We sell indexing tables and feed axes to machine builders through our web shop, and we need one AC servo motor for all of them.
Most of our returns are failed position feedback units and wet connectors.

1. Output: 9.55 N m at 2,000 rpm continuously (2 kW), 28.65 N m at peak, and up to 3,000 rpm, in both directions.
2. It runs on our present 220 V class drive, which gives 11 A continuously and 33 A at peak. Fuses, overload trip and safe stop are in the drive.
3. It bolts to our machines' standard face: 130 mm square, pilot 110 h7 and 6 mm high, four 9 mm holes on a 145 mm circle.
4. Shaft end: 55 mm long, 22 h6 over the outer 47 mm, with an open-ended keyway for an 8 x 7 key to DIN 6885. On wet axes we add a 28 x 45 x 7 oil seal ourselves, so leave a seat for it.
5. Shaft load: 490 N radially at the middle of the outer 47 mm, and 98 N axially.
6. Room, not counting our cables' plugs: at most 210 mm behind the mounting face and 125 mm above the shaft's axis. Mass: at most 9 kg.
7. Our cables end in MIL-DTL-5015 shell 20 plugs: insert 20-18 for power, 20-29 for feedback.
8. Feedback: 20 bits a turn on the drive's 5 V serial link. A technician must be able to change the unit without disturbing the bearings.
9. Slow moves must be smooth: cogging under 1% of rated torque.
10. Air up to 40 °C, with dust and coolant splash, which must stay out at every joint except the unsealed shaft. Fans clog, so there can be none.
11. No holding brake.
12. Volume: 20,000 a year. The maker is an electric motor works with presses and simple spindle winders. It has no needle winders that reach into a slot.

---

**What the brief comes down to**

Rated power is 9.55 N m x 209 rad/s = 2,000 W. The hard cases are peak torque on a hot motor, the side load on the shaft, and losing heat without a fan. All places below count from the mounting face.

**1. How long the active part must be**

The 130 mm frame fixes the diameter, so length is the free choice. I take a 65 mm core with a 74 mm bore.
- A 40 mm core needs 1.6 times the turns in the same slot. Current density rises from 5.8 to 9.5 A/mm², too much without a fan.
- A 60 mm core takes an estimated 33.3 A at peak torque with magnets at 80 °C. They lose about 0.12% per K, so at the 105 °C that the body can reach it takes 33.3 x 1.03 = 34.3 A, 4% over the drive's 33 A. Rated torque takes 11.1 A there, against 11 A.
- An 80 mm core just fits, at 207.5 mm overall. It adds about 1.2 kg of steel, copper, magnet and aluminium, which breaks the 9 kg limit.

**2. Winding a closed slot without a needle**

Twelve slots and ten poles allow one coil a tooth. A one-piece core has slots that open at the bore, and these need a needle winder. Twelve loose teeth could be spindle-wound, but then the bore's roundness depends on twelve joints.

I split the core the other way. A star of twelve teeth, 11 mm wide, stays joined at the bore by 0.5 mm bridges. Wound bobbins slide on from outside, and a yoke ring is pressed over the tips. The bridges leak a little flux, but they close the bore, which also helps against cogging.

**3. Turns and wire**

Each coil has 25 turns of 1.5 mm copper, with four coils in series a phase.
- The estimated voltage constant is 35.3 V a phase per 1,000 rpm. At 3,000 rpm the lines reach 35.3 x 3 x √3 = 183 V without load, against the drive's 200 V.
- With magnets at 80 °C, rated torque takes an estimated 10.0 A, and at 105 °C 10.3 A.
- Peak torque at 105 °C takes 34.3 x 60 / 65 = 31.7 A. With 24 turns it would take 33.0 A, all that the drive gives.
- Copper loss is 3 x 10.3² x 0.17 ohm = 54 W cold, and about 75 W hot.

A four-layer board behind the coils links them and forms the star point, so the 24 wire ends are soldered in place without loose links.

**4. A rotor that runs smoothly**

Ten NdFeB magnets are glued to flats on the rotor sheets. Their R28 crowns open the magnetic gap from 1.0 mm at the middle to about 1.3 mm at the edges. That and the closed slots keep cogging low without skewing the core. At 3,000 rpm a 44 g magnet pulls outward with 0.044 x 0.033 x 314² = 143 N, or 0.12 MPa on its glue. A 0.3 mm glass wrap backs the glue up and leaves 0.7 mm of running clearance.

**5. The oil seal chooses the front bearing**

The seal runs on a 28 mm shoulder, and the front bearing has to pass over it. A 25 mm bore can't, so the bearing is a 6206 with a 30 mm bore.

The bearings' centres are 115.5 mm apart and the load hangs 48 mm in front. The front one carries 490 x 163.5 / 115.5 = 694 N, under a twentieth of its catalogue rating of about 19.5 kN. The rear 6204 carries 204 N.

The front bearing is fixed both ways, by collar and circlip on the shaft and by shoulder and retainer plate in the flange. The rear one floats against an 86 N wave washer, so the shaft can grow with heat.

The shaft is C45. Peak torque on the 18 mm left under the keyway gives 28,650 / (π x 18³ / 16) = 25 MPa.

**6. A housing in three pieces**

A die-cast cup would save one joint. At 1.2° draft, though, its 119 mm deep bore would taper by 2.5 mm a side, all of it to be turned away. An extruded 6063-T6 body has a constant section and gets its cooling grooves free. It is bored in one chucking, so stator and both ends lie in line. The A380 flange and rear plate centre in it on 6 mm spigots, each held by four M6 screws.

**7. Holding the stator when the aluminium grows**

The yoke is 0.2 mm larger than its bore and is shrunk in with the body at 170 °C. At the loose end of the tolerances 0.105 mm remains. Aluminium outgrows steel by about 0.0014 mm/K on this diameter, so the grip ends near 95 °C. I estimate the body at 84 to 105 °C at full power in 40 °C air.

A fit 0.05 mm tighter would stretch the body by up to 0.305 / 122, or 172 MPa, about its yield. Instead a 4 mm grooved pin through the roof stands in a groove of the yoke. Peak torque puts 28.65 / 0.061 = 470 N on it, or 37 MPa in shear. Only 0.8 mm of its full width stands in the groove, and it meets the groove's flat side along a line, so peak torque would dent the sheets there. The tighter yoke named under the weak spots keeps this load off the pin.

**8. Connectors and water**

- Both receptacles stand upright. Power sits on a cast block on the body, feedback on the rear cap.
- O-rings seal both spigots, the cap and both receptacles. A flat gasket seals the block, and cast collars set its squeeze.
- Three phase leads run along the block's duct, through a grommet and behind the board. The earth lead ends on the body's bare roof under the block.
- The six M3 holes in the roof go right through, so they rely on the screws' sealing patch.

**9. Feedback that can be changed**

The bought 20-bit encoder sits behind the rear bearing on a 1:10 taper. A spring-steel tether stops it from turning and follows the shaft's run-out. Four cap screws, the plug, the centre screw and two tether screws come off, and then the hub is drawn off its taper. The bearings stay in place, but the new unit has to be set again with the rotor locked by direct current.

**Making, at 20,000 a year**

- Flange, rear plate, cap, block: A380 die castings, with draft and cored pockets. The flange and plate are turned, the cap is milled, and the block seals as cast.
- Body: extruded, sawn, bored, tapped, painted.
- Core sheets: 0.5 mm M400-50A, stamped in progressive dies, 130 of each kind.
- Bobbins: PBT-GF30, moulded with two slides. Coils: spindle-wound.
- Shaft: turned, milled, induction hardened at the seal track, ground.
- Retainer, tether, balance rings: stamped. Gasket: die-cut. Grommet: moulded.
- Bought: bearings, magnets, encoder, receptacles, O-rings, pin, springs, screws, hot-surface signs.

**Assembly**

1. Wind the bobbins, push them on the star, slide in the phase separators and press on the yoke.
2. Fit and solder the board, then varnish the stator.
3. Drive the pin into the body, heat the body, and lower the stator in with its groove over the pin.
4. Fit grommet, earth lug, gasket, block and power receptacle, and solder the phase leads to the board.
5. Fix front bearing, flange and retainer on the shaft while the screws can still be reached. Then add balance rings, rotor core and rear bearing; magnetise and balance.
6. Guide the rotor in and screw on the flange, then the rear plate with its wave washer.
7. Fit and set the encoder, plug it in and close the cap. Stick a hot-surface sign on each side of the body.

**Check against the brief**

- Rated torque and speed: to be tested in a heat run. With magnets at 80 °C it takes 10.0 A against 11 A, and at the body's 105 °C about 10.3 A.
- Peak torque: to be tested hot. At 105 °C it takes an estimated 31.7 A against 33 A. That spares only 4% on an estimate, and the magnets can run hotter than the body. They need all 33 A at about 138 °C, so their heat must be worked out.
- 3,000 rpm: 183 of 200 V without load, by calculation; under load to be worked out with the winding's inductance, and tested.
- Mounting face (130 mm square, pilot 110 h7 x 6, four 9 mm holes on 145 mm), shaft end (22 h6 over 47 of 55 mm, open 8 mm keyway), seal seat (45 x 7.5 mm), plugs (20-18, 20-29): met.
- Shaft loads: met. With 98 + 86 N axially, the front bearing's 694 N count as about 0.8 kN, against 19.5 kN. The 22 mm shoulder bends with 11 MPa; C45 endures over 200.
- Length: met, 192.5 of 210 mm. Height above the axis: met, 111.2 of 125 mm.
- Mass: 8.3 of 9 kg by design, to be weighed.
- Feedback: 20 bits at 5 V, met. Its exchange leaves the bearings alone, but a 1:10 taper holds itself, so the hub needs a jacking thread, not in the model yet, and drawing it off is to be tested. The encoder's maker must confirm that it stands the heat beside a 105 °C body.
- Cogging: estimated at 0.065 N m, or 0.7%; to be tested.
- Splash and dust: to be tested, also hot. NBR lasts only to about 100 °C, so at 105 °C the seals must be FKM. The MS3102A receptacles must give way to a class that seals round its contacts.
- No fan, no brake: met.

Weak spots: a hot stator with a loose fit can shift 0.2° either way on its pin. That stays open: the yoke's ±0.055 mm must shrink to ±0.035 mm, so that the grip lasts to 109 °C. There is no temperature sensor, so the drive's overload trip alone guards the winding. The power contacts are rated at 23 A, so 33 A must stay brief. I have yet to ask the buyer whether the drive can read a sensor, and how long it gives 33 A. At 84 to 105 °C the body burns a hand at a touch, so each of its sides carries a hot-surface sign, and the manual in the box must tell the machine builder to put a perforated guard wherever people can reach it. The heat run must be made with such a guard on.

design.py (build123d, millimetres) builds the pieces and their assembly, and ends with product, the parts list, where each made piece names the folder of its shop programs. Its other words: bodies: what moves as one, the first standing still; joins: how the copies of a body hold; joints: a tree, each at 0 in the pose drawn; flexible: thin and springy; cables: drawn only; order: each copy with the way it comes from, and how far; show: about six seconds of the product at work; stands: false if it is held, hung or bolted down; mounted: what a wall, door or bench holds; in_place: wound, tied or threaded where it sits; carries: the load of its use; yearly: how many are made in a year; spec: the ratings, loads, sizes and flows of such a product; drives: what moves each axis; tools: tool points with their payload; tolerances: datums, sizes and fits that matter, by piece. Part 1 of 2:

FILE: design.py
"""AC servo motor: 130 mm frame, 2 kW, 9.55 N m at 2000 rpm, 12 slots and 10 poles.

Round pieces are built about their own Z, which points to the motor's rear, with Y up.
Places along the axis count from the flange's mounting face.
"""

import math

from build123d import *


# Frame outline
FRAME = 130
AXIS_HEIGHT = FRAME / 2
LUG_WIDTH = 86
LUG_R = 3.5
NOTCH_R = 1.5
BARREL_R = 64.5  # the round that shows in the four corner notches
TIE_R = 68  # pinwheel of M6 screws that holds the ends on the body
TIE_ANGLE = 33.5
M3_CLEAR, M4_CLEAR, M6_CLEAR = 3.4, 4.5, 6.6
LEAD_IN = 0.5
STOCK = 0.7  # on the machined faces of the die castings
DRAFT = 1.2
CORE_DRAFT = 2
POCKET_RIM, POCKET_FROM, POCKET_LAND = 2.2, 17, 0.7
RUN_OUT = 0.8  # of an M3 tap past its screw, and of the drill past the tap

# Front flange; its face is that of the usual 130 servo frame: pilot 110 h7, four holes 9 on a 145 circle
FLANGE_THICK = 11.5
FLANGE_LENGTH = 18
FLANGE_CORNER = 12
PILOT_D, PILOT_HIGH = 110, 6
MOUNT_R, MOUNT_D = 72.5, 9
TIE_SINK_D, TIE_SINK = 11, 6.4
PILOT_STEPS = [(49.5, -6), (48.6, -5, 0.5), (43, -5), (41.5, -3.5, 0.5), (33, -3.5, 0.5), (32, -4.7), (28.2, -4.7, 0.5), (27.2, -5.8)]
SEAL_D, SEAL_FLOOR = 45, 1.5  # seat for the optional 28 x 45 x 7 oil seal, empty in this version
BAFFLE_D, BAFFLE_BACK = 29, 4
FRONT_SHOULDER_D = 56.4
FRONT_HUB_D = 70
FLANGE_FLOOR, FLANGE_WEB = 0, 4
RIB, RIB_TOP = 3, 13
EAR_SEAT_D, EAR_FLOOR, EAR_SLOT, EAR_SLOT_R = 16, 7.2, (8, 2), 65.5  # the seat takes an M8 washer

# Spigots of both ends, each with an O-ring
SPIGOT_LONG, SPIGOT_WALL, SPIGOT_PLAY = 6, 2.75, 0.08
RING_CORD, RING_GROOVE_DEEP, RING_GROOVE_WIDE, RING_LAND = 1.5, 1.15, 2, 2

# Body
BODY_LENGTH = 119
BODY_END = FLANGE_LENGTH + BODY_LENGTH
BODY_BORE, FRONT_BORE = 119, 120  # as extruded, and as bored for the flange; behind that it is bored to the stator's size
GROOVE_FIRST, GROOVE_PITCH, GROOVE_WIDE, GROOVE_DEEP, GROOVE_R = 23, 5.3, 3.3, 3, 0.6
TIE_THREAD, TIE_DRILL = 16, 20
WINDOW_AT, WINDOW_D = 114, 14
SIGN_R, SIGN_CORNER, SIGN_THICK = 18, 2, 0.2  # hot-surface sign, on the flat between each side's grooves

# Rear plate
PLATE_THICK, PLATE_EDGE = 9, 2
PLATE_END = BODY_END + PLATE_THICK
LEDGE, LEDGE_FROM, LEDGE_R = 6, 28, 6  # sunk corners under the screw heads
PLATE_WASHER = (6.1, 9.9, 1.6)  # DIN 7980
PLATE_FLOOR = 4.5
REAR_HUB_D, REAR_HUB_LONG = 56, 24  # reaches into the board's bore, and shuts the leads off from the shaft
PAD_D, PAD_HIGH, PLATE_HOLE = 63.7, 2, 16  # pilot for the cap and seat for the tether
PAD_RIM, PAD_FLOOR = 2.8, 7.5
CAP_RING_BORE, CAP_RING_CORD, CAP_GROOVE_WIDE, CAP_GROOVE_DEEP = 92, 2, 2.7, 1.55
CAP_THREAD, CAP_DRILL, TETHER_THREAD, TETHER_DRILL = 7.2, 8.7, 6, 7.5

# Encoder cap
MOTOR_LENGTH = 192.5
CAP_LENGTH = MOTOR_LENGTH - PLATE_END
CAP_D, CAP_EDGE = 70, 2
CAP_RIB_R, CAP_RIB_WIDE, CAP_RIB_LONG, CAP_RIB_STEP, CAP_RIBS = 36.7, 2.8, 43.5, 360 / 27, 21
PEDESTAL, PEDESTAL_TOP = 40, 48.5
CAP_BORE, CAP_WALL = 64, 3
CAP_FOOT_D, CAP_FOOT, CAP_SCREW_R, CAP_EAR_R = 102, 4, 54.5, 5
POCKET_WIDE, POCKET_TOP, POCKET_CORNER, SIGNAL_THREAD = 35, 42, 5, 5.6  # the corners close the receptacle's screw holes
SIGNAL_AT = MOTOR_LENGTH - PEDESTAL / 2

# Power block with its lead duct
POWER_AT = 80
BLOCK, BLOCK_HIGH, BLOCK_CORNER, BLOCK_EDGE = 40.6, 22.8, 3.5, 1
FOOT_END, FOOT_HIGH, FOOT_CORNER, FOOT_EDGE = 46, 7.1, 4.5, 2.5
DUCT_WIDE, DUCT_HIGH, DUCT_END, DUCT_SLOPE = 23.5, 10.5, 37, 4.5
FOOT_SCREW_AT = 34
BLOCK_WALL, BLOCK_BOSS_R = 2.6, 3.6
GASKET_FREE, GASKET, GASKET_WEB = 1.5, 1.2, 3  # as cut, and squeezed by a fifth
STOP_D, STOP_HOLE = 5, 5.2  # collars through the gasket, on which the block's screws clamp
EARTH_SCREW = (-3.2, 13)
GROMMET_BORE, GROMMET_LIP_D, GROMMET_LIP, GROMMET_LONG, GROMMET_SQUEEZE = 11, 17, 1.2, 4.5, 0.4

# Receptacles, MIL-DTL-5015 shell 20: thread 1 1/4-18 UNEF, flange 38.1, holes 29.4 apart
SHELL_FLANGE, SHELL_FLANGE_THICK, SHELL_CORNER, SHELL_HOLES, SHELL_HOLE_D = 38.1, 3.2, 4, 29.4, 3.2
SHELL_D, SHELL_HIGH, SHELL_PITCH, SHELL_TURNS, SHELL_THREAD_DEEP = 31.75, 22.2, 25.4 / 18, 12, 0.75
SHELL_BORE, SHELL_FLOOR, PIN_TOP = 27, 7, 18
SHELL_TAIL_D, SHELL_TAIL, CUP_END, SHELL_CUTOUT = 28.6, 7, 11, 29.6  # the rear barrel is 1 1/8 inch, and 29 at most
SHELL_RING_BORE, SHELL_RECESS_D, SHELL_RECESS = 30, 33.6, 1.2  # O-ring under the flange, inside the screws

# Bearings (bore, outside, width) and what locates them
FRONT_BEARING, FRONT_BEARING_AT = (30, 62, 16), 8.5
REAR_BEARING, REAR_BEARING_AT = (20, 47, 14), 125
FRONT_BEARING_END, RETAINER_NIP = FRONT_BEARING_AT + FRONT_BEARING[2], 0.1
FRONT_HUB_END = FRONT_BEARING_END - RETAINER_NIP  # the outer ring stands proud, so the retainer clamps it
RETAINER_THICK, RETAINER_BORE, RETAINER_D, RETAINER_SCREW_R, RETAINER_EAR_R = 2, 54, 76, 42, 6
RETAINER_THREAD, RETAINER_DRILL, BOSS_D = 9.5, 12, 8
PIP_D, PIP_HIGH, PIP_R, PIP_HOLE, PIP_DRILL = 2.5, 1.2, 34.5, 2.7, 2  # half-sheared pips centre and clock the retainer on the flange
CLIP_THICK, CLIP_GROOVE_D, CLIP_SLOT, CLIP_EDGE = 1.5, 28.6, 1.6, 2.3  # DIN 471 30 x 1.5
CLIP_LUG, CLIP_BACK, CLIP_HOLE, CLIP_LUG_WIDE, CLIP_GAP = 5, 3.5, 2, 4, 4.2
WAVE_D, WAVE_BORE, WAVE_THICK, WAVE_HIGH = 46.2, 35.7, 0.5, 2.2  # FREE 3.2 at 86 N/mm, so it pushes with 86 N
WAVE_AT = REAR_BEARING_AT + REAR_BEARING[2]

# Stator core: a star of teeth, joined at the bore by thin bridges, pressed into a yoke once the wound bobbins are on
SLOTS, FIRST_TOOTH = 12, 120
SHEET, SHEETS, CORE_AT = 0.5, 130, 39
CORE_LENGTH = SHEET * SHEETS
CORE_END = CORE_AT + CORE_LENGTH
STATOR_D, STATOR_BORE = 122, 74
STATOR_SHRINK = 0.2  # in a body at 170 C
LOCK_D, LOCK_LONG, LOCK_TIP, LOCK_HEAD = 4, 6, 1.2, (7, 2.4)  # ISO 8746 pin; it clocks the stator, and takes its torque when the hot body slackens
LOCK_AT, LOCK_PLAY, LOCK_CLEAR, LOCK_R = CORE_END - 5, 0.4, 0.5, 0.5  # its place, and its room in the yoke's groove
TOOTH, SHOE, SLOT_INNER, SLOT_OUTER, SHEET_R = 11, 12, 38.2, 54.6, 0.25
BRIDGE, BRIDGE_WIDE = 0.5, 1.4
TIP_DEEP, TIP_R, TIP_TIGHT = 1.5, 0.5, 0.04  # each tooth's tip sits in a notch of the yoke

# Winding, bobbins and board
COPPER, WIRE = 1.5, 1.58  # bare, and over its grade 2 enamel
WIRE_PITCH, WIRE_BEND = 1.6, 2
ROWS, TOP_TURNS = 9, 7  # turns in each of two full layers, and in the third
FIRST_LAYER = 7.3  # from the tooth's middle to the wire's
TAIL_R, JOG_AT, JOG_ANGLE, FINISH_HIGH = 55.7, 1.8, 50, 8  # the wire's ends leave by two slots in the bobbin's head
BOBBIN_WALL, BOBBIN_PLAY, BOBBIN_END_PLAY, BOBBIN_DRAFT = 0.8, 0.05, 0.3, 0.55
BOBBIN_FRONT, BOBBIN_REAR, CHEEK_FRONT, CHEEK_REAR = 1.5, 3, 7, 8.6  # how far tube and cheeks reach past the core's ends
HEAD_HIGH, HEAD_DEEP, HEAD_WALL, PEG, PEG_HIGH, SOLDER_ROOM = 11, 2.9, 1, 1.8, 4, 1.5
SEPARATOR_THICK, SEPARATOR_WIDE, SEPARATOR_LONG, SEPARATOR_PLAY = 0.25, 17, 79, 0.05
BOARD_D, BOARD_BORE, BOARD_THICK, LEAD_HOLE, PEG_HOLE, LEAD_PAD_TURN = 117, 60, 1.6, 2.1, 2.8, -5.5
WIRE_HOLE = (2.4, 1.8)  # a plated slot, long the way that the bobbin's trough is open
BOARD_AT = CORE_END + HEAD_HIGH
TAIL = HEAD_HIGH + BOARD_THICK + 1.2
PHASE_COIL = {"U": 1, "V": 4, "W": 5}  # the coil whose end takes each phase lead

# Rotor
POLES = 10  # north and south in turn
ROTOR_D, ROTOR_FLAT, MAGNET_WIDE, MAGNET_PLAY, NIB = 72, 30.5, 18.4, 0.1, 0.8
MAGNET_CROWN = 28  # opens the gap toward a magnet's edges; with the closed slots, cogging stays under 1% of the rated torque
MAGNET_LONG = CORE_LENGTH - 0.6  # the balance rings bear on the sheets, never on a magnet
LIGHT_HOLE_D, LIGHT_HOLE_R = 6, 24.5
WRAP = 0.3
BALANCE_D, BALANCE_THICK = 68, 3
SEAT_D, SEAT_SHRINK = 36, 0.06
BALANCE_SHRINK = 0.08  # half-hard brass, put on at 200 C; tighter than the sheets, since it grows more than the shaft
BALANCE_BORE = SEAT_D + SEAT_SHRINK - BALANCE_SHRINK
TAB_WIDE, TAB_DEEP, TAB_PLAY = 5, 1.5, 0.1

# Shaft; its end is 22 h6, with a keyway for a DIN 6885 key 8 x 7 and a DIN 332 A 2 centre
SHAFT_D, SHAFT_OUT, SHAFT_USABLE, SHOULDER_D, SHOULDER_R = 22, 55, 47, 28, 1
KEY_WIDE, KEY_DEEP, KEY_LONG = 8, 4, 36
CENTRE_D, CENTRE_MOUTH, CENTRE_DEEP = 2, 4.25, 4.5
JOURNAL_TIGHT = 0.012  # k5
COLLAR_D, NECK_D, STUB_D = 39, 26, 14
SEAT_AT, SEAT_END = CORE_AT - BALANCE_THICK, CORE_END + BALANCE_THICK + 1
TAPER_D, TAPER_AT, TAPER_LONG, TAPER = 10, 152, 12, 1 / 10
SHAFT_END = TAPER_AT + TAPER_LONG
END_THREAD, END_DRILL = 8.5, 10.5

# Encoder and its tether
TETHER_THICK, TETHER_BEND, TETHER_RISE = 0.3, 1.2, 4
TETHER_D, TETHER_BORE, TETHER_WIDE, TETHER_WEB, TETHER_TIP, TETHER_CORNER = 40, 24, 10, 22, 30.7, 3
TETHER_SCREW_R, ENCODER_SCREW_R = 27.5, 16
TETHER_AT = PLATE_END + PAD_HIGH
ENCODER_AT = TETHER_AT + TETHER_RISE + TETHER_THICK
ENCODER_D, ENCODER_LONG, ENCODER_FEET, ENCODER_BASE, ENCODER_COVER = 48, 25, 1, 10, 1
HUB_D, HUB_SEAT, HUB_LONG, DISC_D, DISC_AT, ENCODER_BOARD_AT = 15, 16.7, 22, 36, 12, 15
PLUG, PLUG_DOWN, PLUG_PITCH, PLUG_AT = (11, 3.6, 8), 15.5, 2, 19

# Leads
LEAD_D, LEAD_BEND, SIGNAL_D, SIGNAL_BEND = 2.2, 7, 1.1, 3.6
DIVE_AT, DIVE_SLOPE = WINDOW_AT - 4, 1.35
SIGNAL_TURN_R, SIGNAL_TURN_AT, SIGNAL_PITCH = 27, 185.6, 1.25
EARTH_TURN_R, EARTH_TURN = 15.5, [(180, 5), (135, 8), (90, 10), (45, 10), (0, 9.5), (-50, 7)]  # bearing, and height over the roof
EYE_D, EYE_HOLE, EYE_THICK, CRIMP_D, CRIMP_BORE, CRIMP_FROM, CRIMP_END = 8, 4.3, 0.8, 3.9, 2.3, 7, 12  # DIN 46234 4-2.5
EARTH_WASHER = (4.1, 7.6, 0.9)  # DIN 127 B


def polar(r, degrees):
    return r * math.cos(math.radians(degrees)), r * math.sin(math.radians(degrees))


def turned(x, y, degrees):
    c, s = polar(1, degrees)
    return x * c - y * s, x * s + y * c


def lean(high, degrees=CORE_DRAFT):
    return high * math.tan(math.radians(degrees))


def profile(points):
    """A closed outline on XZ, mostly the half section of a round piece: (radius, z), or (radius, z, fillet)."""
    with BuildSketch(Plane.XZ) as sketch:
        Polygon(*[p[:2] for p in points], align=None)
        for *corner, r in (p for p in points if len(p) > 2):
            fillet(sketch.vertices().sort_by_distance((*corner, 0))[0], r)
    return sketch.sketch


TIES = [polar(TIE_R, TIE_ANGLE + 90 * k) for k in range(4)]
MOUNTS = [polar(MOUNT_R, 45 + 90 * k) for k in range(4)]
CAP_SCREWS = [polar(CAP_SCREW_R, 45 + 90 * k) for k in range(4)]
RETAINER_SCREWS = [polar(RETAINER_SCREW_R, 30 + 120 * k) for k in range(3)]
RETAINER_PIPS = [polar(PIP_R, 30 + 120 * k) for k in range(2)]
TETHER_SCREWS = [(TETHER_SCREW_R, 0), (-TETHER_SCREW_R, 0)]
ENCODER_SCREWS = [(0, ENCODER_SCREW_R), (0, -ENCODER_SCREW_R)]
SHELL_SCREWS = [turned(SHELL_HOLES / 2, SHELL_HOLES / 2, 90 * k) for k in range(4)]
FOOT_SCREWS = [(FOOT_SCREW_AT, side * SHELL_HOLES / 2) for side in (1, -1)]
TEETH = [FIRST_TOOTH - 360 / SLOTS * k for k in range(SLOTS)]


# ---------------------------------------------------------------- housing


def frame_outline():
    """Four flat lugs on a round barrel; the notches between them clear the mounting bolts."""
    with BuildSketch() as outline:
        Rectangle(FRAME, LUG_WIDTH)
        Rectangle(LUG_WIDTH, FRAME)
        Circle(BARREL_R)
        fillet([v for v in outline.vertices() if math.hypot(v.X, v.Y) > BARREL_R + 1], LUG_R)
        fillet([v for v in outline.vertices() if math.hypot(v.X, v.Y) < BARREL_R + 1], NOTCH_R)
    return outline.sketch


def lug_pockets(spigot, less=0.0):
    """Cored pockets in the lugs' joint faces, outside the spigot and short of the body's grooves; the screws keep their bosses"""
    rim, land, end = FRAME / 2 - POCKET_RIM - less, FRAME / 2 - GROOVE_DEEP - POCKET_LAND - less, LUG_WIDTH / 2 - POCKET_RIM - less
    with BuildSketch() as pockets:
        with PolarLocations(0, 4):
            Polygon((end, POCKET_FROM), (rim, POCKET_FROM), (land, GROOVE_FIRST - GROOVE_WIDE / 2), (land, end), (end, end), align=None)
        mirror(about=Plane.XZ)
        Circle(spigot / 2 + STOCK + less, mode=Mode.SUBTRACT)
        for k in range(4):
            with Locations(Rot(0, 0, 90 * k)):
                with Locations((0, TIES[0][1] - TIE_SINK_D / 2 - 1.8)):
                    Rectangle(FRAME, 14, align=Align.MIN, mode=Mode.SUBTRACT)
        fillet(pockets.vertices(), 0.9)
    return pockets.sketch


def ear_pockets():
    """Cored reliefs in the backs of the flange's ears, round each bolt's seat"""
    with BuildSketch() as pockets:
        RectangleRounded(FRAME - 2 * RIB, FRAME - 2 * RIB, FLANGE_CORNER - RIB)
        for turn in (0, 90):
            Rectangle(FRAME, LUG_WIDTH + RIB, rotation=turn, mode=Mode.SUBTRACT)
        Circle(MOUNT_R - 2, mode=Mode.SUBTRACT)
        with Locations(*MOUNTS):
            Circle(EAR_SEAT_D / 2, mode=Mode.SUBTRACT)
        fillet([v for v in pockets.vertices() if min(abs(v.X), abs(v.Y)) < LUG_WIDTH / 2 + RIB], 0.8)
        with PolarLocations(EAR_SLOT_R, 4, 45):
            SlotOverall(*EAR_SLOT, rotation=90)
    return pockets.sketch


def spigot_line(bore, face, way):
    """The turned outside of a spigot from its tip to the joint face; way is +1 if it points to the rear."""
    r, tip = (bore - SPIGOT_PLAY) / 2, face + way * SPIGOT_LONG
    return [(r - LEAD_IN, tip), (r, tip - way * LEAD_IN), (r, face)]


def ring_groove(bore, face, way):
    floor, near, far = bore / 2 - RING_GROOVE_DEEP, face + way * RING_LAND, face + way * (RING_LAND + RING_GROOVE_WIDE)
    return [(floor, near), (FRAME / 2, near), (FRAME / 2, far), (floor, far)]


FLANGE_ROOM, PLATE_ROOM = FRONT_BORE - 2 * SPIGOT_WALL, STATOR_D - 2 * SPIGOT_WALL  # inside the spigots
SWING = FRAME * 0.75  # a radius beyond the corners
FLANGE_FACE = [(PILOT_D / 2 - LEAD_IN, -PILOT_HIGH), (PILOT_D / 2, LEAD_IN - PILOT_HIGH), (PILOT_D / 2, 0)]
SEAL_SEAT = [(SEAL_D / 2 + 2 * LEAD_IN, -PILOT_HIGH), (SEAL_D / 2, 2 * LEAD_IN - PILOT_HIGH), (SEAL_D / 2, SEAL_FLOOR), (BAFFLE_D / 2, SEAL_FLOOR), (BAFFLE_D / 2, BAFFLE_BACK + 1)]
FRONT_SEAT = [(FRONT_BEARING[1] / 2 + LEAD_IN, FRONT_HUB_END), (FRONT_BEARING[1] / 2, FRONT_HUB_END - LEAD_IN), (FRONT_BEARING[1] / 2, FRONT_BEARING_AT), (FRONT_SHOULDER_D / 2 - 1, FRONT_BEARING_AT)]


def flange_casting():
    tip, hub, seat, wall = FLANGE_LENGTH + SPIGOT_LONG + STOCK, FRONT_HUB_END + STOCK, FRONT_BEARING[1] / 2 - STOCK / 2, FLANGE_ROOM / 2
    pilot, spigot, seal = PILOT_D / 2 + STOCK / 2, FRONT_BORE / 2 + STOCK / 2, SEAL_D / 2 - STOCK / 2
    with BuildPart() as casting:
        with BuildSketch(Plane.XY.offset(-STOCK)):
            RectangleRounded(FRAME, FRAME, FLANGE_CORNER)
        extrude(amount=FLANGE_THICK + STOCK, taper=DRAFT)
        extrude(Pos(0, 0, -STOCK) * frame_outline(), amount=FLANGE_LENGTH + 2 * STOCK, taper=DRAFT)
        with Locations((0, 0, -PILOT_HIGH)):
            Cylinder(PILOT_D / 2, 2 * FLANGE_LENGTH, align=(Align.CENTER, Align.CENTER, Align.MIN), mode=Mode.SUBTRACT)
        revolve(profile([(wall + 1, FLANGE_WEB - 1), (wall + 1, tip), (0, tip), (0, FLANGE_WEB - 1)]), Axis.Z, mode=Mode.SUBTRACT)
        revolve(profile([  # pilot, web, bearing hub and spigot
            (pilot + lean(PILOT_HIGH), -STOCK), (pilot, -PILOT_HIGH), *PILOT_STEPS, (seal, PILOT_STEPS[-1][1]),
            (seal - 0.4, SEAL_FLOOR - STOCK, 0.8), (BAFFLE_D / 2 - STOCK, SEAL_FLOOR - STOCK), (BAFFLE_D / 2 - STOCK / 2, BAFFLE_BACK),
            (SEAL_D / 2 + 2.2, BAFFLE_BACK, 1), (SEAL_D / 2 + 2.5, FLANGE_FLOOR, 1), (FRONT_SHOULDER_D / 2 - 0.4, FLANGE_FLOOR, 1), (FRONT_SHOULDER_D / 2, FRONT_BEARING_AT + STOCK),
            (seat - lean(FRONT_BEARING[2]), FRONT_BEARING_AT + STOCK, 0.8), (seat, hub), (FRONT_HUB_D / 2, hub),
            (FRONT_HUB_D / 2 + lean(hub), FLANGE_FLOOR, 1.5), (PILOT_D / 2 - 4.5, FLANGE_FLOOR, 2), (PILOT_D / 2 - 1.5, FLANGE_WEB, 2),
            (wall - lean(tip - FLANGE_WEB), FLANGE_WEB, 1.5), (wall, tip), (spigot, tip), (spigot + lean(SPIGOT_LONG), FLANGE_LENGTH + STOCK), (spigot, 0),
        ]), Axis.Z)
        extrude(Pos(0, 0, FLANGE_LENGTH + STOCK) * lug_pockets(FRONT_BORE), amount=FLANGE_WEB - FLANGE_LENGTH - STOCK, taper=CORE_DRAFT, mode=Mode.SUBTRACT)
        extrude(Pos(0, 0, FLANGE_THICK) * ear_pockets(), amount=EAR_FLOOR - FLANGE_THICK, taper=CORE_DRAFT, mode=Mode.SUBTRACT)
        with BuildSketch(Plane.XY.offset(FLANGE_FLOOR - 1)):  # ribs
            with PolarLocations((FRONT_HUB_D + FLANGE_ROOM) / 4 + 0.5, 6, 30):
                Rectangle((FLANGE_ROOM - FRONT_HUB_D) / 2 + 3, RIB + 1)
        extrude(amount=RIB_TOP, taper=CORE_DRAFT)
        with BuildSketch(Plane.XY.offset(FLANGE_FLOOR - 1)):  # bosses for the retainer
            with PolarLocations(RETAINER_SCREW_R - 2, 3, 30):
                SlotCenterToCenter(4, BOSS_D + 2 * lean(hub, DRAFT))
        extrude(amount=hub - FLANGE_FLOOR + 1, taper=DRAFT)
        with BuildSketch(Plane.XY.offset(-STOCK)):  # cored leads of the mounting holes and counterbores
            with Locations(*MOUNTS):
                Circle((MOUNT_D - STOCK) / 2)
        extrude(amount=FLANGE_THICK + STOCK, taper=CORE_DRAFT, mode=Mode.SUBTRACT)
        with BuildSketch(Plane.XY.offset(-STOCK)):
            with Locations(*TIES):
                Circle((TIE_SINK_D - STOCK) / 2)
        extrude(amount=TIE_SINK, taper=CORE_DRAFT, mode=Mode.SUBTRACT)
        with BuildSketch(Plane.XY.offset(TIE_SINK - STOCK)):
            with Locations(*TIES):
                Circle((M6_CLEAR - STOCK / 2) / 2)
        extrude(amount=FLANGE_LENGTH - TIE_SINK + 2 * STOCK, taper=CORE_DRAFT, mode=Mode.SUBTRACT)
    return casting.part


def make_front_flange():
    tip, clear = FLANGE_LENGTH + SPIGOT_LONG, FRONT_HUB_END + 2
    with BuildPart() as flange:
        add(flange_casting())
        revolve(profile([*FLANGE_FACE, (SWING, 0), (SWING, -PILOT_HIGH)]), Axis.Z, mode=Mode.SUBTRACT)
        revolve(profile([*SEAL_SEAT, (0, BAFFLE_BACK + 1), (0, -PILOT_HIGH)]), Axis.Z, mode=Mode.SUBTRACT)
        revolve(profile([(0, clear), (0, FRONT_BEARING_AT), *FRONT_SEAT[::-1], (FLANGE_ROOM / 2 - 2, FRONT_HUB_END), (FLANGE_ROOM / 2 - 2, tip),
                         *spigot_line(FRONT_BORE, FLANGE_LENGTH, 1), (SWING, FLANGE_LENGTH), (SWING, clear)]), Axis.Z, mode=Mode.SUBTRACT)
        revolve(profile(ring_groove(FRONT_BORE, FLANGE_LENGTH, 1)), Axis.Z, mode=Mode.SUBTRACT)
        with Locations(*MOUNTS):
            Hole(MOUNT_D / 2)
        with Locations(Plane(origin=(0, 0, 0), x_dir=(1, 0, 0), z_dir=(0, 0, -1))):
            with Locations(*[(x, -y) for x, y in TIES]):
                CounterBoreHole(M6_CLEAR / 2, TIE_SINK_D / 2, TIE_SINK)
        with Locations(*[(x, y, FRONT_HUB_END) for x, y in RETAINER_SCREWS]):
            Hole(4 / 2, RETAINER_THREAD)
            Hole(3.3 / 2, RETAINER_DRILL)
        with Locations(*[(x, y, FRONT_HUB_END) for x, y in RETAINER_PIPS]):
            Hole(PIP_HOLE / 2, PIP_DRILL)
    return flange.part


def body_section():
    with BuildSketch() as section:
        add(frame_outline())
        for k in range(4):  # two bands of three cooling grooves on each side
            with Locations(Rot(0, 0, 90 * k)):
                with Locations(*[(FRAME / 2, side * (GROOVE_FIRST + n * GROOVE_PITCH)) for side in (1, -1) for n in range(3)]):
                    RectangleRounded(2 * GROOVE_DEEP, GROOVE_WIDE, GROOVE_R, mode=Mode.SUBTRACT)
        fillet([v for v in section.vertices() if max(abs(v.X), abs(v.Y)) > FRAME / 2 - 0.01 and min(abs(v.X), abs(v.Y)) < LUG_WIDTH / 2 - LUG_R - 1], 0.4)
        Circle(BODY_BORE / 2, mode=Mode.SUBTRACT)
    return section.sketch


def mouth(bore):
    """A shallow lead-in for an O-ring, as (radius, depth)."""
    return [(bore / 2 + LEAD_IN, 0), (bore / 2, 3 * LEAD_IN)]


# One bore from the rear, as (radius, depth): the seat of plate and stator, the stator's shoulder, and the flange's seat
BODY_SEATS = [*mouth(STATOR_D), (STATOR_D / 2, BODY_END - CORE_AT), (FRONT_BORE / 2, BODY_END - CORE_AT)]
# Places on the body's roof: along the body, and across it. The holes are tapped right through the wall
ROOF_M3 = [(POWER_AT - FLANGE_LENGTH + along, across) for along, across in SHELL_SCREWS + FOOT_SCREWS]
ROOF_EARTH = (POWER_AT - FLANGE_LENGTH + EARTH_SCREW[0], EARTH_SCREW[1])  # inside the gasket
ROOF_WINDOW = (WINDOW_AT - FLANGE_LENGTH, 0)
ROOF_LOCK = (LOCK_AT - FLANGE_LENGTH, 0)  # a plain hole, inside the gasket
ROOF_DEEP = 10


def make_body():
    roof = Plane(origin=(0, FRAME / 2, 0), x_dir=(0, 0, 1), z_dir=(0, 1, 0))
    with BuildPart() as body:
        extrude(body_section(), amount=BODY_LENGTH)
        revolve(profile([(0, 0), *mouth(FRONT_BORE), *[(r, BODY_LENGTH - deep) for r, deep in BODY_SEATS[::-1]], (0, BODY_LENGTH)]), Axis.Z, mode=Mode.SUBTRACT)
        with Locations(*[(x, y, z) for x, y in TIES for z in (0, BODY_LENGTH)]):
            Cylinder(6 / 2, 2 * TIE_THREAD, mode=Mode.SUBTRACT)
            Cylinder(5 / 2, 2 * TIE_DRILL, mode=Mode.SUBTRACT)
        with Locations(roof):
            with Locations(*ROOF_M3):
                Hole(3 / 2, ROOF_DEEP)
            with Locations(ROOF_EARTH):
                Hole(4 / 2, ROOF_DEEP)
            with Locations(ROOF_WINDOW):
                Hole(WINDOW_D / 2, ROOF_DEEP)
            with Locations(ROOF_LOCK):
                Hole(LOCK_D / 2, ROOF_DEEP)
    return body.part


PAD_TOP = PLATE_THICK + PAD_HIGH
WAVE_SEAT = WAVE_AT + WAVE_HIGH - BODY_END
PLATE_BACK = [(PAD_D / 2 - LEAD_IN, PAD_TOP), (PAD_D / 2, PAD_TOP - LEAD_IN), (PAD_D / 2, PLATE_THICK)]
REAR_SEAT = [(REAR_BEARING[1] / 2 + LEAD_IN, -REAR_HUB_LONG), (REAR_BEARING[1] / 2, LEAD_IN - REAR_HUB_LONG), (REAR_BEARING[1] / 2, WAVE_SEAT), (PLATE_HOLE / 2 - 1, WAVE_SEAT)]
CAP_GROOVE_R = (CAP_RING_BORE + CAP_RING_CORD) / 2


def plate_casting():
    tip, wall, seat, spigot = -SPIGOT_LONG - STOCK, PLATE_ROOM / 2, REAR_BEARING[1] / 2 - STOCK / 2, STATOR_D / 2 + STOCK / 2
    with BuildPart() as casting:
        extrude(Pos(0, 0, -STOCK) * frame_outline(), amount=PLATE_THICK + 2 * STOCK, taper=DRAFT)
        fillet(casting.edges().group_by(Axis.Z)[-1], PLATE_EDGE)
        with BuildSketch(Plane.XY.offset(LEDGE)):
            for k in range(4):
                with Locations(Rot(0, 0, 90 * k)):
                    with Locations((TIES[0][0] - LEDGE_R - 1, LEDGE_FROM + 2)):
                        RectangleRounded(30, 30, LEDGE_R, align=Align.MIN)
        extrude(amount=PLATE_THICK, taper=-3 * CORE_DRAFT, mode=Mode.SUBTRACT)
        extrude(Pos(0, 0, PLATE_FLOOR) * lug_pockets(STATOR_D, 0.3), amount=-PLATE_FLOOR - STOCK, taper=-CORE_DRAFT, mode=Mode.SUBTRACT)
        revolve(profile([(0, tip), (spigot, tip), (spigot + lean(SPIGOT_LONG), -STOCK), (0, -STOCK)]), Axis.Z)
        revolve(profile([(0, tip), (wall, tip), (wall - 0.4, PLATE_FLOOR, 1.5), (0, PLATE_FLOOR)]), Axis.Z, mode=Mode.SUBTRACT)
        revolve(profile([  # bearing hub and pad
            (0, -REAR_HUB_LONG), (REAR_HUB_D / 2, -REAR_HUB_LONG), (REAR_HUB_D / 2 + 0.6, PLATE_FLOOR, 1.5), (PAD_D / 2, PLATE_FLOOR),
            (PAD_D / 2 + STOCK, PLATE_THICK), (PAD_D / 2 + STOCK / 2, PAD_TOP + STOCK), (0, PAD_TOP + STOCK),
        ]), Axis.Z)
        with BuildSketch(Plane.XY.offset(PLATE_FLOOR + 1)):  # bosses under the screws of cap and tether
            with PolarLocations(CAP_SCREW_R, 4, 45):
                Circle(BOSS_D / 2 + 0.2)
                Rectangle(5, BOSS_D + 0.4, align=(Align.MIN, Align.CENTER))
            with Locations(*TETHER_SCREWS):
                Circle(BOSS_D / 2 - 0.3)
        extrude(amount=-PLATE_THICK, taper=CORE_DRAFT)
        with BuildSketch(Plane.XY.offset(PLATE_FLOOR + 1)):  # ribs
            with PolarLocations((REAR_HUB_D / 2 + CAP_SCREW_R) / 2 - 1, 4, 45):
                Rectangle(CAP_SCREW_R - REAR_HUB_D / 2, RIB + 0.5)
        extrude(amount=-PLATE_THICK + 2, taper=CORE_DRAFT)
        with BuildSketch(Plane.XY.offset(PAD_FLOOR)) as recess:  # leaves a rim and the tether's two bosses
            Circle(PAD_D / 2 - PAD_RIM)
            with Locations(*TETHER_SCREWS):
                Circle(BOSS_D / 2 - 0.5, mode=Mode.SUBTRACT)
            fillet(recess.vertices(), 1.5)
        extrude(amount=PAD_TOP + STOCK - PAD_FLOOR, taper=-2 * CORE_DRAFT, mode=Mode.SUBTRACT)
        revolve(profile([
            (0, -REAR_HUB_LONG), (seat, -REAR_HUB_LONG), (seat - lean(REAR_HUB_LONG, DRAFT), WAVE_SEAT - STOCK, 0.8), (PLATE_HOLE / 2 + 0.3, WAVE_SEAT - STOCK),
            (PLATE_HOLE / 2, PAD_FLOOR - 1), (PLATE_HOLE / 2 + 1, PAD_FLOOR + 1), (0, PAD_FLOOR + 1),
        ]), Axis.Z, mode=Mode.SUBTRACT)
    return casting.part


def make_rear_plate():
    with BuildPart() as plate:
        add(plate_casting())
        revolve(profile([(0, PAD_TOP), *PLATE_BACK, (SWING, PLATE_THICK), (SWING, PAD_TOP + 2), (0, PAD_TOP + 2)]), Axis.Z, mode=Mode.SUBTRACT)
        revolve(profile([*REAR_SEAT, (0, WAVE_SEAT), (0, -REAR_HUB_LONG)]), Axis.Z, mode=Mode.SUBTRACT)
        revolve(profile([(PLATE_ROOM / 2 - 2, -SPIGOT_LONG), *spigot_line(STATOR_D, 0, -1), (SWING, 0), (SWING, -REAR_HUB_LONG), (PLATE_ROOM / 2 - 2, -REAR_HUB_LONG)]), Axis.Z, mode=Mode.SUBTRACT)
        revolve(profile(ring_groove(STATOR_D, 0, -1)), Axis.Z, mode=Mode.SUBTRACT)
        with BuildSketch(Plane.XY.offset(PLATE_THICK)):
            Circle(CAP_GROOVE_R + CAP_GROOVE_WIDE / 2)
            Circle(CAP_GROOVE_R - CAP_GROOVE_WIDE / 2, mode=Mode.SUBTRACT)
        extrude(amount=-CAP_GROOVE_DEEP, mode=Mode.SUBTRACT)
        with Locations(*TIES):
            Hole(M6_CLEAR / 2)
        with Locations(*[(x, y, PAD_TOP) for x, y in TETHER_SCREWS]):
            Hole(3 / 2, TETHER_THREAD)
            Hole(2.5 / 2, TETHER_DRILL)
        with Locations(*[(x, y, PLATE_THICK) for x, y in CAP_SCREWS]):
            Hole(4 / 2, CAP_THREAD)
            Hole(3.3 / 2, CAP_DRILL)
    return plate.part


SIGNAL_SEAT = SIGNAL_AT - PLATE_END  # the receptacle's centre along the cap


def cap_casting():
    with BuildPart() as casting:
        with BuildSketch(Plane.XY.offset(-STOCK)) as drum:
            Circle(CAP_D / 2)
            Rectangle(PEDESTAL + lean(CAP_LENGTH, DRAFT), PEDESTAL_TOP + STOCK / 2 + lean(CAP_LENGTH, DRAFT), align=(Align.CENTER, Align.MIN))
            fillet([v for v in drum.vertices() if v.Y > 1], CAP_EDGE + 1.2)
        extrude(amount=CAP_LENGTH + STOCK, taper=DRAFT)
        fillet(casting.edges().group_by(Axis.Z)[-1], CAP_EDGE)
        with BuildSketch():
            with PolarLocations(CAP_RIB_R, CAP_RIBS, 270 - CAP_RIB_STEP * (CAP_RIBS - 1) / 2, CAP_RIB_STEP * CAP_RIBS):
                Rectangle(4, CAP_RIB_WIDE + lean(CAP_RIB_LONG, DRAFT), align=(Align.MAX, Align.CENTER))
        extrude(amount=CAP_RIB_LONG, taper=DRAFT)
        with BuildSketch(Plane.XY.offset(-STOCK)) as foot:
            Circle(CAP_FOOT_D / 2)
            with PolarLocations(CAP_SCREW_R - CAP_EAR_R, 4, 45):
                SlotCenterToCenter(2 * CAP_EAR_R, 2 * CAP_EAR_R)
            fillet([v for v in foot.vertices() if math.hypot(v.X, v.Y) < CAP_FOOT_D / 2 + 0.1], 2)
        extrude(amount=CAP_FOOT + STOCK, taper=2 * CORE_DRAFT)
        with BuildSketch(Plane.XY.offset(-STOCK)) as room:
            Circle(CAP_BORE / 2)
            Rectangle(POCKET_WIDE, POCKET_TOP, align=(Align.CENTER, Align.MIN))
            chamfer(room.vertices().group_by(Axis.Y)[-1], POCKET_CORNER)
            fillet([v for v in room.vertices() if v.Y > 1], 2.5)
        extrude(amount=CAP_LENGTH - CAP_WALL + STOCK, taper=1.5, mode=Mode.SUBTRACT)
    return casting.part


def make_encoder_cap():
    seat = Plane(origin=(0, PEDESTAL_TOP, SIGNAL_SEAT), x_dir=(0, 0, 1), z_dir=(0, 1, 0))
    with BuildPart() as cap:
        add(cap_casting())
        split(bisect_by=Plane.XY, keep=Keep.TOP)
        with Locations(*CAP_SCREWS):
            Hole(M4_CLEAR / 2)
        with Locations(seat):
            with Locations((-PEDESTAL / 2, 0)):
                Box(2 * PEDESTAL, 2 * PEDESTAL, 3, align=(Align.MIN, Align.CENTER, Align.MIN), mode=Mode.SUBTRACT)
            Hole(SHELL_CUTOUT / 2, ROOF_DEEP)
            Hole(SHELL_RECESS_D / 2, SHELL_RECESS)
            with Locations(*SHELL_SCREWS):
                Hole(3 / 2, SIGNAL_THREAD)
                Hole(2.5 / 2, SIGNAL_THREAD + RUN_OUT)
    return cap.part


def block_casting():
    """Z up, X toward the rear, the origin under the receptacle on the gasket."""
    inner = BLOCK - 2 * BLOCK_WALL
    with BuildPart() as casting:
        with BuildSketch():
            with Locations((FOOT_END, 0)):
                RectangleRounded(FOOT_END, BLOCK - 0.6, FOOT_CORNER, align=(Align.MAX, Align.CENTER))
        extrude(amount=FOOT_HIGH, taper=CORE_DRAFT)
        fillet(casting.edges().group_by(Axis.Z)[-1], FOOT_EDGE)
        with BuildSketch():
            RectangleRounded(BLOCK, BLOCK, BLOCK_CORNER)
        extrude(amount=BLOCK_HIGH, taper=DRAFT)
        fillet(casting.edges().group_by(Axis.Z)[-1], BLOCK_EDGE)
        for z, wide, end in ((FOOT_HIGH - 1, DUCT_WIDE, DUCT_END + DUCT_SLOPE + 1), (DUCT_HIGH, DUCT_WIDE - 1, DUCT_END)):
            with BuildSketch(Plane.XY.offset(z)):
                Rectangle(end, wide, align=(Align.MIN, Align.CENTER))
        loft()
        fillet(casting.edges().filter_by_position(Axis.Z, DUCT_HIGH - 0.01, DUCT_HIGH + 0.01).filter_by_position(Axis.X, BLOCK / 2 + 1, FOOT_END), BLOCK_EDGE)
        with BuildSketch() as room:
            Rectangle(inner, inner)
            with Locations(*[(x * 1.2, y * 1.2) for x, y in SHELL_SCREWS]):
                side = 2 * BLOCK_BOSS_R + 0.2 * SHELL_HOLES
                RectangleRounded(side, side, BLOCK_BOSS_R, mode=Mode.SUBTRACT)
            fillet([v for v in room.vertices() if max(abs(v.X), abs(v.Y)) > inner / 2 - 0.01], 1.5)
        extrude(amount=BLOCK_HIGH - BLOCK_WALL, taper=CORE_DRAFT, mode=Mode.SUBTRACT)
        for z, wide, end in ((0, 0, FOOT_END - BLOCK_WALL), (FOOT_HIGH - BLOCK_WALL, 0.5, FOOT_END - BLOCK_WALL - 0.8), (DUCT_HIGH - BLOCK_WALL, 1, DUCT_END - 1.5)):
            with BuildSketch(Plane.XY.offset(z)):  # the leads' tunnel
                Rectangle(end, DUCT_WIDE - 2 * BLOCK_WALL - wide, align=(Align.MIN, Align.CENTER))
        loft(ruled=True, mode=Mode.SUBTRACT)
        bore, floor = SHELL_CUTOUT / 2, BLOCK_HIGH - SHELL_RECESS
        revolve(profile([  # cut-out and O-ring recess
            (0, BLOCK_HIGH - BLOCK_WALL), (bore + 0.1, BLOCK_HIGH - BLOCK_WALL), (bore, floor - 0.5), (bore + 0.1, floor),
            (SHELL_RECESS_D / 2, floor), (SHELL_RECESS_D / 2 + 0.1, BLOCK_HIGH), (0, BLOCK_HIGH),
        ]), Axis.Z, mode=Mode.SUBTRACT)
        with Locations(*SHELL_SCREWS, *FOOT_SCREWS):
            Cone(STOP_D / 2, STOP_D / 2 + lean(GASKET), GASKET, align=(Align.CENTER, Align.CENTER, Align.MAX))
    return casting.part


def make_power_block():
    with BuildPart() as block:
        add(block_casting())
        with Locations(*SHELL_SCREWS, *FOOT_SCREWS):
            Hole(M3_CLEAR / 2)
    return block.part


def make_block_gasket():
    inner, arm = BLOCK - 2 * GASKET_WEB, SHELL_HOLES - STOP_HOLE - 2 * GASKET_WEB
    with BuildPart() as gasket:
        with BuildSketch():
            with Locations((FOOT_END, 0)):
                RectangleRounded(FOOT_END + BLOCK / 2, BLOCK, BLOCK_CORNER, align=(Align.MAX, Align.CENTER))
            with BuildSketch(mode=Mode.SUBTRACT) as window:
                Rectangle(inner, arm)
                Rectangle(arm, inner)
                Rectangle(FOOT_END - GASKET_WEB, arm, align=(Align.MIN, Align.CENTER))
                fillet(window.vertices(), 1.5)
            with Locations(*SHELL_SCREWS, *FOOT_SCREWS):
                Circle(STOP_HOLE / 2, mode=Mode.SUBTRACT)
        extrude(amount=GASKET_FREE)
    return gasket.part


def make_grommet():
    r, bore = (WINDOW_D + GROMMET_SQUEEZE) / 2, GROMMET_BORE / 2
    with BuildPart() as grommet:
        revolve(profile([
            (bore, -GROMMET_LONG), (r - LEAD_IN, -GROMMET_LONG), (r - 0.1, 2 * LEAD_IN - GROMMET_LONG), (r, 0), (GROMMET_LIP_D / 2, 0),
            (GROMMET_LIP_D / 2 - 0.1, GROMMET_LIP), (bore + 0.6, GROMMET_LIP), (bore + 0.1, GROMMET_LIP - 0.5),
        ]), Axis.Z)
    return grommet.part


def make_bearing_retainer():
    with BuildPart() as retainer:
        with BuildSketch() as plate:
            Circle(RETAINER_D / 2)
            with PolarLocations(RETAINER_SCREW_R - RETAINER_EAR_R, 3, 30):
                SlotCenterToCenter(2 * RETAINER_EAR_R, 2 * RETAINER_EAR_R)
            fillet([v for v in plate.vertices() if abs(math.hypot(v.X, v.Y) - RETAINER_D / 2) < 0.01 and abs(v.Y) > 0.01], 3)
            Circle(RETAINER_BORE / 2, mode=Mode.SUBTRACT)
            with Locations(*RETAINER_SCREWS):
                Circle(M4_CLEAR / 2, mode=Mode.SUBTRACT)
        extrude(amount=RETAINER_THICK)
        with Locations(*RETAINER_PIPS):
            Cylinder(PIP_D / 2, PIP_HIGH, align=(Align.CENTER, Align.CENTER, Align.MAX))
        with Locations(*[(x, y, RETAINER_THICK) for x, y in RETAINER_PIPS]):
            Hole(PIP_D / 2, PIP_HIGH)
    return retainer.part


def make_encoder_tether():
    """A leaf that is stiff about the axis and soft along it: a ring under the encoder, and two stepped feet."""
    inner, outer, top = TETHER_WEB - TETHER_THICK / 2, TETHER_WEB + TETHER_THICK / 2, TETHER_RISE + TETHER_THICK
    with BuildPart() as tether:
        with BuildSketch(Plane.XZ) as side:
            Polygon((0, TETHER_RISE), (inner, TETHER_RISE), (inner, 0), (TETHER_TIP, 0), (TETHER_TIP, TETHER_THICK), (outer, TETHER_THICK), (outer, top), (0, top), align=None)
            for corners, r in (([(inner, TETHER_RISE), (outer, TETHER_THICK)], TETHER_BEND), ([(outer, top), (inner, 0)], TETHER_BEND + TETHER_THICK)):
                fillet([v for v in side.vertices() if any(math.dist((v.X, v.Y), c) < 0.01 for c in corners)], r)
            mirror(about=Plane.YZ)
        extrude(amount=TETHER_WIDE / 2, both=True)
        fillet([e for e in tether.edges().filter_by(Axis.Z) if abs(e.center().X) > TETHER_TIP - 0.01], TETHER_CORNER)
        with BuildSketch(Plane.XY.offset(TETHER_RISE)):
            Circle(TETHER_D / 2)
        extrude(amount=TETHER_THICK)
        Hole(TETHER_BORE / 2)
        with Locations(*TETHER_SCREWS, *ENCODER_SCREWS):
            Hole(SHELL_HOLE_D / 2)
    return tether.part


# ---------------------------------------------------------------- stator and rotor


def star_line():
    """The teeth and their bridges, as (x, y, corner radius)."""
    half = [(SLOT_OUTER + TIP_DEEP, TOOTH / 2, TIP_R), (SLOT_INNER, TOOTH / 2, SHEET_R), (SLOT_INNER, SHOE / 2, SHEET_R), (*turned(STATOR_BORE / 2 + BRIDGE, -BRIDGE_WIDE / 2, 180 / SLOTS), SHEET_R)]
    tooth = [(x, -y, r) for x, y, r in half[::-1]] + half
    return [(*turned(x, y, 360 / SLOTS * k), r) for k in range(SLOTS) for x, y, r in tooth]


def yoke_line():
    """The yoke's inside, twelve flats with a notch in each, as (x, y, corner radius)."""
    flank = (TOOTH - TIP_TIGHT) / 2
    half = [(SLOT_OUTER + TIP_DEEP, flank), (SLOT_OUTER, flank)]
    flat = [*[(x, -y) for x, y in half[::-1]], *half, (SLOT_OUTER, lean(SLOT_OUTER, 180 / SLOTS))]
    return [(*turned(x, y, 360 / SLOTS * k), SHEET_R) for k in range(SLOTS) for x, y in flat]


def rounded(corners):
    with BuildSketch() as outline:
        Polygon(*[corner[:2] for corner in corners], align=None)
        for radius in {r for *_, r in corners}:
            fillet([v for v in outline.vertices() if any(r == radius and math.dist((v.X, v.Y), spot) < 0.001 for *spot, r in corners)], radius)
    return outline.sketch


def make_stator_lamination():
    with BuildPart() as sheet:
        with BuildSketch():
            add(rounded(star_line()))
            Circle(STATOR_BORE / 2, mode=Mode.SUBTRACT)
        extrude(amount=SHEET)
    return sheet.part


def lock_groove():
    """The stator pin's groove in the yoke's rim. It lies behind the top tooth, where the flux parts and little of it passes."""
    with BuildSketch() as groove:
        with PolarLocations(FRAME / 2 - LOCK_LONG - LOCK_CLEAR, 1, 90 - FIRST_TOOTH):
            RectangleRounded(LOCK_LONG, LOCK_D + LOCK_PLAY, LOCK_R, align=(Align.MIN, Align.CENTER))
    return groove.sketch


def make_yoke_lamination():
    with BuildPart() as sheet:
        with BuildSketch():
            Circle((STATOR_D + STATOR_SHRINK) / 2)
            add(rounded(yoke_line()), mode=Mode.SUBTRACT)
            add(lock_groove(), mode=Mode.SUBTRACT)
        extrude(amount=SHEET)
    return sheet.part


def make_phase_separator():
    """Stands in a slot's middle between two coils, held by the edges of their bobbins' cheeks."""
    with BuildPart() as strip:
        with Locations((SLOT_OUTER / polar(1, 180 / SLOTS)[0] - 0.1, 0, (CORE_LENGTH + CHEEK_REAR - CHEEK_FRONT) / 2)):
            Box(SEPARATOR_WIDE, SEPARATOR_THICK, SEPARATOR_LONG, align=(Align.MAX, Align.CENTER, Align.CENTER))
    return strip.part


def cheek_line(back, way):
    """Half of a cheek, seen along the motor: its back, its edge against the separator, and its drafted face; way is +1 for the inner one."""
    def edge(x):
        return x, lean(x, 180 / SLOTS) - (SEPARATOR_THICK + SEPARATOR_PLAY) / 2 / polar(1, 180 / SLOTS)[0]

    face = edge(back + way * BOBBIN_WALL)
    return [edge(back), face, (face[0] + way * lean(face[1], BOBBIN_DRAFT), 0)]


def both_sides(half):
    return half + [(x, -y) for x, y in half[::-1] if y]


INNER_CHEEK, OUTER_CHEEK = cheek_line(SLOT_INNER + BOBBIN_PLAY, 1), cheek_line(SLOT_OUTER - BOBBIN_PLAY, -1)
PEG_AT = OUTER_CHEEK[-1][0] + PEG / 2
# Each slot in the head, across the tooth and up from the core's front face: the start's, then the finish's
WIRE_SLOTS = [(-FIRST_LAYER, CORE_LENGTH + HEAD_WALL), (FIRST_LAYER + 2 * WIRE_PITCH, CORE_LENGTH + FINISH_HIGH - WIRE / 2)]
START, FINISH = ((math.sqrt(TAIL_R**2 - y**2), y) for y, _ in WIRE_SLOTS)

def make_bobbin():
    """X along the tooth, z = 0 on the core's front face. Tube and cheeks are closed all round, and keep the wire 3.5 from the iron over their surface."""
    near, far, tube = INNER_CHEEK[0][0], OUTER_CHEEK[0][0], FIRST_LAYER - WIRE_PITCH / 2
    front, rear, top, roof = -BOBBIN_FRONT, CORE_LENGTH + BOBBIN_REAR, CORE_LENGTH + HEAD_HIGH, lean(tube, BOBBIN_DRAFT)
    cheek_top, peg_top, post = CORE_LENGTH + CHEEK_REAR, top + PEG_HIGH, WIRE_PITCH + 2 * HEAD_WALL
    with BuildPart() as bobbin:
        with BuildSketch(Plane.XY.offset(-CHEEK_FRONT)):
            Polygon(*both_sides(OUTER_CHEEK), align=None)
        extrude(amount=CHEEK_FRONT + peg_top, dir=(0, 0, 1))
        with BuildSketch(Plane.YZ.offset(near)):  # the outer cheek rises to two posts that carry the board, and a pointed peg that pilots it
            with Locations((0, top - SOLDER_ROOM)):
                Rectangle(2 * OUTER_CHEEK[0][1], CHEEK_FRONT + top, align=(Align.CENTER, Align.MAX))
            with Locations(*[(y, top) for y, _ in WIRE_SLOTS]):
                Rectangle(post, 2 * SOLDER_ROOM, align=(Align.CENTER, Align.MAX))
            with BuildSketch() as peg:
                with Locations((0, peg_top)):
                    Rectangle(PEG, 2 * PEG_HIGH, align=(Align.CENTER, Align.MAX))
                chamfer(peg.vertices().group_by(Axis.Y)[-1], LEAD_IN)
        extrude(amount=far - near + 1, mode=Mode.INTERSECT)
        extrude(Plane.YZ.offset(far) * peg.sketch, amount=PEG_AT + PEG / 2 - far)
        with BuildSketch(Plane.XY.offset(-CHEEK_FRONT)):
            Polygon(*both_sides(INNER_CHEEK)[::-1], align=None)
        extrude(amount=CHEEK_FRONT + cheek_top, dir=(0, 0, 1))
        with BuildSketch(Plane.YZ.offset(near + BOBBIN_WALL / 2)) as section:
            Polygon((0, front), (tube, front + roof), (tube, rear - roof), (0, rear), (-tube, rear - roof), (-tube, front + roof), align=None)
            fillet([v for v in section.vertices() if abs(v.X) > 1], WIRE_BEND - WIRE_PITCH / 2)
        extrude(amount=far - near - BOBBIN_WALL)
        for y, floor in WIRE_SLOTS:  # two troughs grip the wire's ends, and floor them off from the yoke
            with BuildSketch(Plane.YZ.offset(far)):
                with Locations((y, top)):
                    Rectangle(post, top - floor + HEAD_WALL - BOBBIN_PLAY, align=(Align.CENTER, Align.MAX))
            extrude(amount=HEAD_DEEP, taper=BOBBIN_DRAFT)
            with BuildSketch(Plane.YZ.offset(OUTER_CHEEK[-1][0])):
                with Locations((y, floor)):
                    Rectangle(WIRE, HEAD_HIGH, align=(Align.CENTER, Align.MIN))
            extrude(amount=2 * HEAD_DEEP, taper=-BOBBIN_DRAFT, mode=Mode.SUBTRACT)
        extrude(tooth_room(), amount=far - near, dir=(-1, 0, 0), taper=-BOBBIN_DRAFT, mode=Mode.SUBTRACT)
    return bobbin.part


def tooth_room():
    """The hole through a bobbin at its narrow, outer end; the tube's rear is cored out between two shoulders that sit on the core."""
    with BuildSketch(Plane(origin=(OUTER_CHEEK[0][0], 0, -BOBBIN_END_PLAY), x_dir=(0, -1, 0), z_dir=(-1, 0, 0))) as room:
        Rectangle(TOOTH + 2 * BOBBIN_PLAY, CORE_LENGTH + BOBBIN_END_PLAY, align=(Align.CENTER, Align.MIN))
        Rectangle(TOOTH - 2 * HEAD_WALL, CORE_LENGTH + BOBBIN_REAR - HEAD_WALL, align=(Align.CENTER, Align.MIN))
    return room.sketch


def coil_corners():
    """The wire from start to finish as (corner, bend radius): 25 turns in three layers (9, 9, 7).

    It steps to the next row or layer across the rear, where the first turn of a layer rides over the one that has climbed.
    The start comes in through the outer cheek, so that no turn crosses it; the finish leaves over the top layer."""
    turns = [(row, layer) for layer, rows in enumerate((range(ROWS)[::-1], range(ROWS), range(ROWS)[::-1][:TOP_TURNS])) for row in rows]

    def corner(side, row, layer, z):
        return Vector((SLOT_INNER + SLOT_OUTER) / 2 + (row - (ROWS - 1) / 2) * WIRE_PITCH, side * (FIRST_LAYER + layer * WIRE_PITCH), z), WIRE_BEND + layer * WIRE_PITCH

    def tail(spot, high):
        return Vector(*spot, CORE_LENGTH + high), WIRE_BEND

    first = corner(-1, *turns[0], CORE_LENGTH + JOG_AT)
    corners = [tail(START, TAIL), tail(START, JOG_AT + lean(START[0] - first[0].X, 90 - JOG_ANGLE)), first]
    for k, (turn, following) in enumerate(zip(turns, turns[1:] + [None])):
        corners += [corner(side, *turn, -BOBBIN_FRONT - (turn[1] + 0.5) * WIRE_PITCH) for side in (-1, 1)]
        if following:
            z = CORE_LENGTH + BOBBIN_REAR + (following[1] + 0.5 + (k in (ROWS, 2 * ROWS))) * WIRE_PITCH
            corners += [corner(1, *turn, z), corner(-1, *following, z)]
    last, _ = corner(1, *turns[-1], CORE_LENGTH + FINISH_HIGH)
    return [*corners, (last, WIRE_BEND), tail(FINISH, FINISH_HIGH), tail(FINISH, TAIL)]


def coil_bends():
    """Each bend as (where it begins, where it ends, heading before, heading after, radius)."""
    corners, bends = coil_corners(), []
    for (before, _), (corner, r), (after, _) in zip(corners, corners[1:], corners[2:]):
        come, go = (corner - before).normalized(), (after - corner).normalized()
        short = lean(r, come.get_angle(go) / 2)
        bends.append((corner - come * short, corner + go * short, come, go, r))
    return bends


def make_coil():
    (here, _), *_, (tail, _) = coil_corners()
    with BuildPart() as coil:
        with BuildSketch(Plane(here, z_dir=(0, 0, -1))):
            Circle(WIRE / 2)
        with BuildLine():
            for start, end, come, *_ in coil_bends():
                Line(here, start)
                TangentArc(start, end, tangent=come)
                here = end
            Line(here, tail)
        sweep()
    return coil.part


COIL_STARTS, COIL_ENDS = ([turned(*spot, tooth) for tooth in TEETH] for spot in (START, FINISH))
PEGS = [polar(PEG_AT, tooth) for tooth in TEETH]
LEAD_PADS = {phase: turned(*COIL_ENDS[coil - 1], LEAD_PAD_TURN) for phase, coil in PHASE_COIL.items()}


def make_connection_board():
    with BuildPart() as board:
        with BuildSketch():
            Circle(BOARD_D / 2)
            Circle(BOARD_BORE / 2, mode=Mode.SUBTRACT)
            with Locations(*[Pos(*spot) * Rot(0, 0, tooth) for spots in (COIL_STARTS, COIL_ENDS) for spot, tooth in zip(spots, TEETH)]):
                SlotOverall(*WIRE_HOLE, mode=Mode.SUBTRACT)
            for spots, hole in ((LEAD_PADS.values(), LEAD_HOLE), (PEGS, PEG_HOLE)):
                with Locations(*spots):
                    Circle(hole / 2, mode=Mode.SUBTRACT)
        extrude(amount=BOARD_THICK)
    return board.part


def rotor_line():
    """Ten flats for the magnets, with a nib between each two."""
    half = (MAGNET_WIDE + MAGNET_PLAY) / 2
    return [turned(x, y, 360 / POLES * k) for k in range(POLES) for x, y in ((ROTOR_FLAT + NIB, -half), (ROTOR_FLAT, -half), (ROTOR_FLAT, half), (ROTOR_FLAT + NIB, half))]


def make_rotor_lamination():
    with BuildPart() as sheet:
        with BuildSketch():
            Polygon(*rotor_line(), align=None)
            Circle(SEAT_D / 2, mode=Mode.SUBTRACT)
            with Locations((TAB_DEEP - SEAT_D / 2, 0)):
                Rectangle(2 * TAB_DEEP, TAB_WIDE - TAB_PLAY, align=(Align.MAX, Align.CENTER))
            with PolarLocations(LIGHT_HOLE_R, POLES):
                Circle(LIGHT_HOLE_D / 2, mode=Mode.SUBTRACT)
        extrude(amount=SHEET)
    return sheet.part


def make_balance_ring():
    with BuildPart() as ring:
        with BuildSketch():
            Circle(BALANCE_D / 2)
            Circle(BALANCE_BORE / 2, mode=Mode.SUBTRACT)
        extrude(amount=BALANCE_THICK)
        chamfer(ring.edges().filter_by(GeomType.CIRCLE).group_by(SortBy.RADIUS)[0].sort_by(Axis.Z)[0], LEAD_IN)
    return ring.part


# ---------------------------------------------------------------- shaft

JOURNAL_AT = FRONT_BEARING_AT - CLIP_SLOT - CLIP_EDGE
# Each step of the shaft: diameter, from, to
SHAFT_FRONT = [(SHAFT_D, -SHAFT_OUT, SHAFT_USABLE - SHAFT_OUT), (SHOULDER_D, SHAFT_USABLE - SHAFT_OUT, JOURNAL_AT), (FRONT_BEARING[0] + JOURNAL_TIGHT, JOURNAL_AT, FRONT_BEARING_END)]
SHAFT_REAR = [(STUB_D, TAPER_AT, WAVE_AT + 1), (REAR_BEARING[0] + JOURNAL_TIGHT, WAVE_AT + 1, REAR_BEARING_AT), (NECK_D, REAR_BEARING_AT, SEAT_END), (SEAT_D + SEAT_SHRINK, SEAT_END, SEAT_AT)]
TAPER_LINE = [((TAPER_D - TAPER * TAPER_LONG) / 2, SHAFT_END), (TAPER_D / 2, TAPER_AT)]


def stepped(steps):
    """The outline of shaft steps from an end inward, each with its lead-in chamfer."""
    return [point for d, start, end in steps for point in ((d / 2 - LEAD_IN, start), (d / 2, start + math.copysign(LEAD_IN, end - start)), (d / 2, end))]
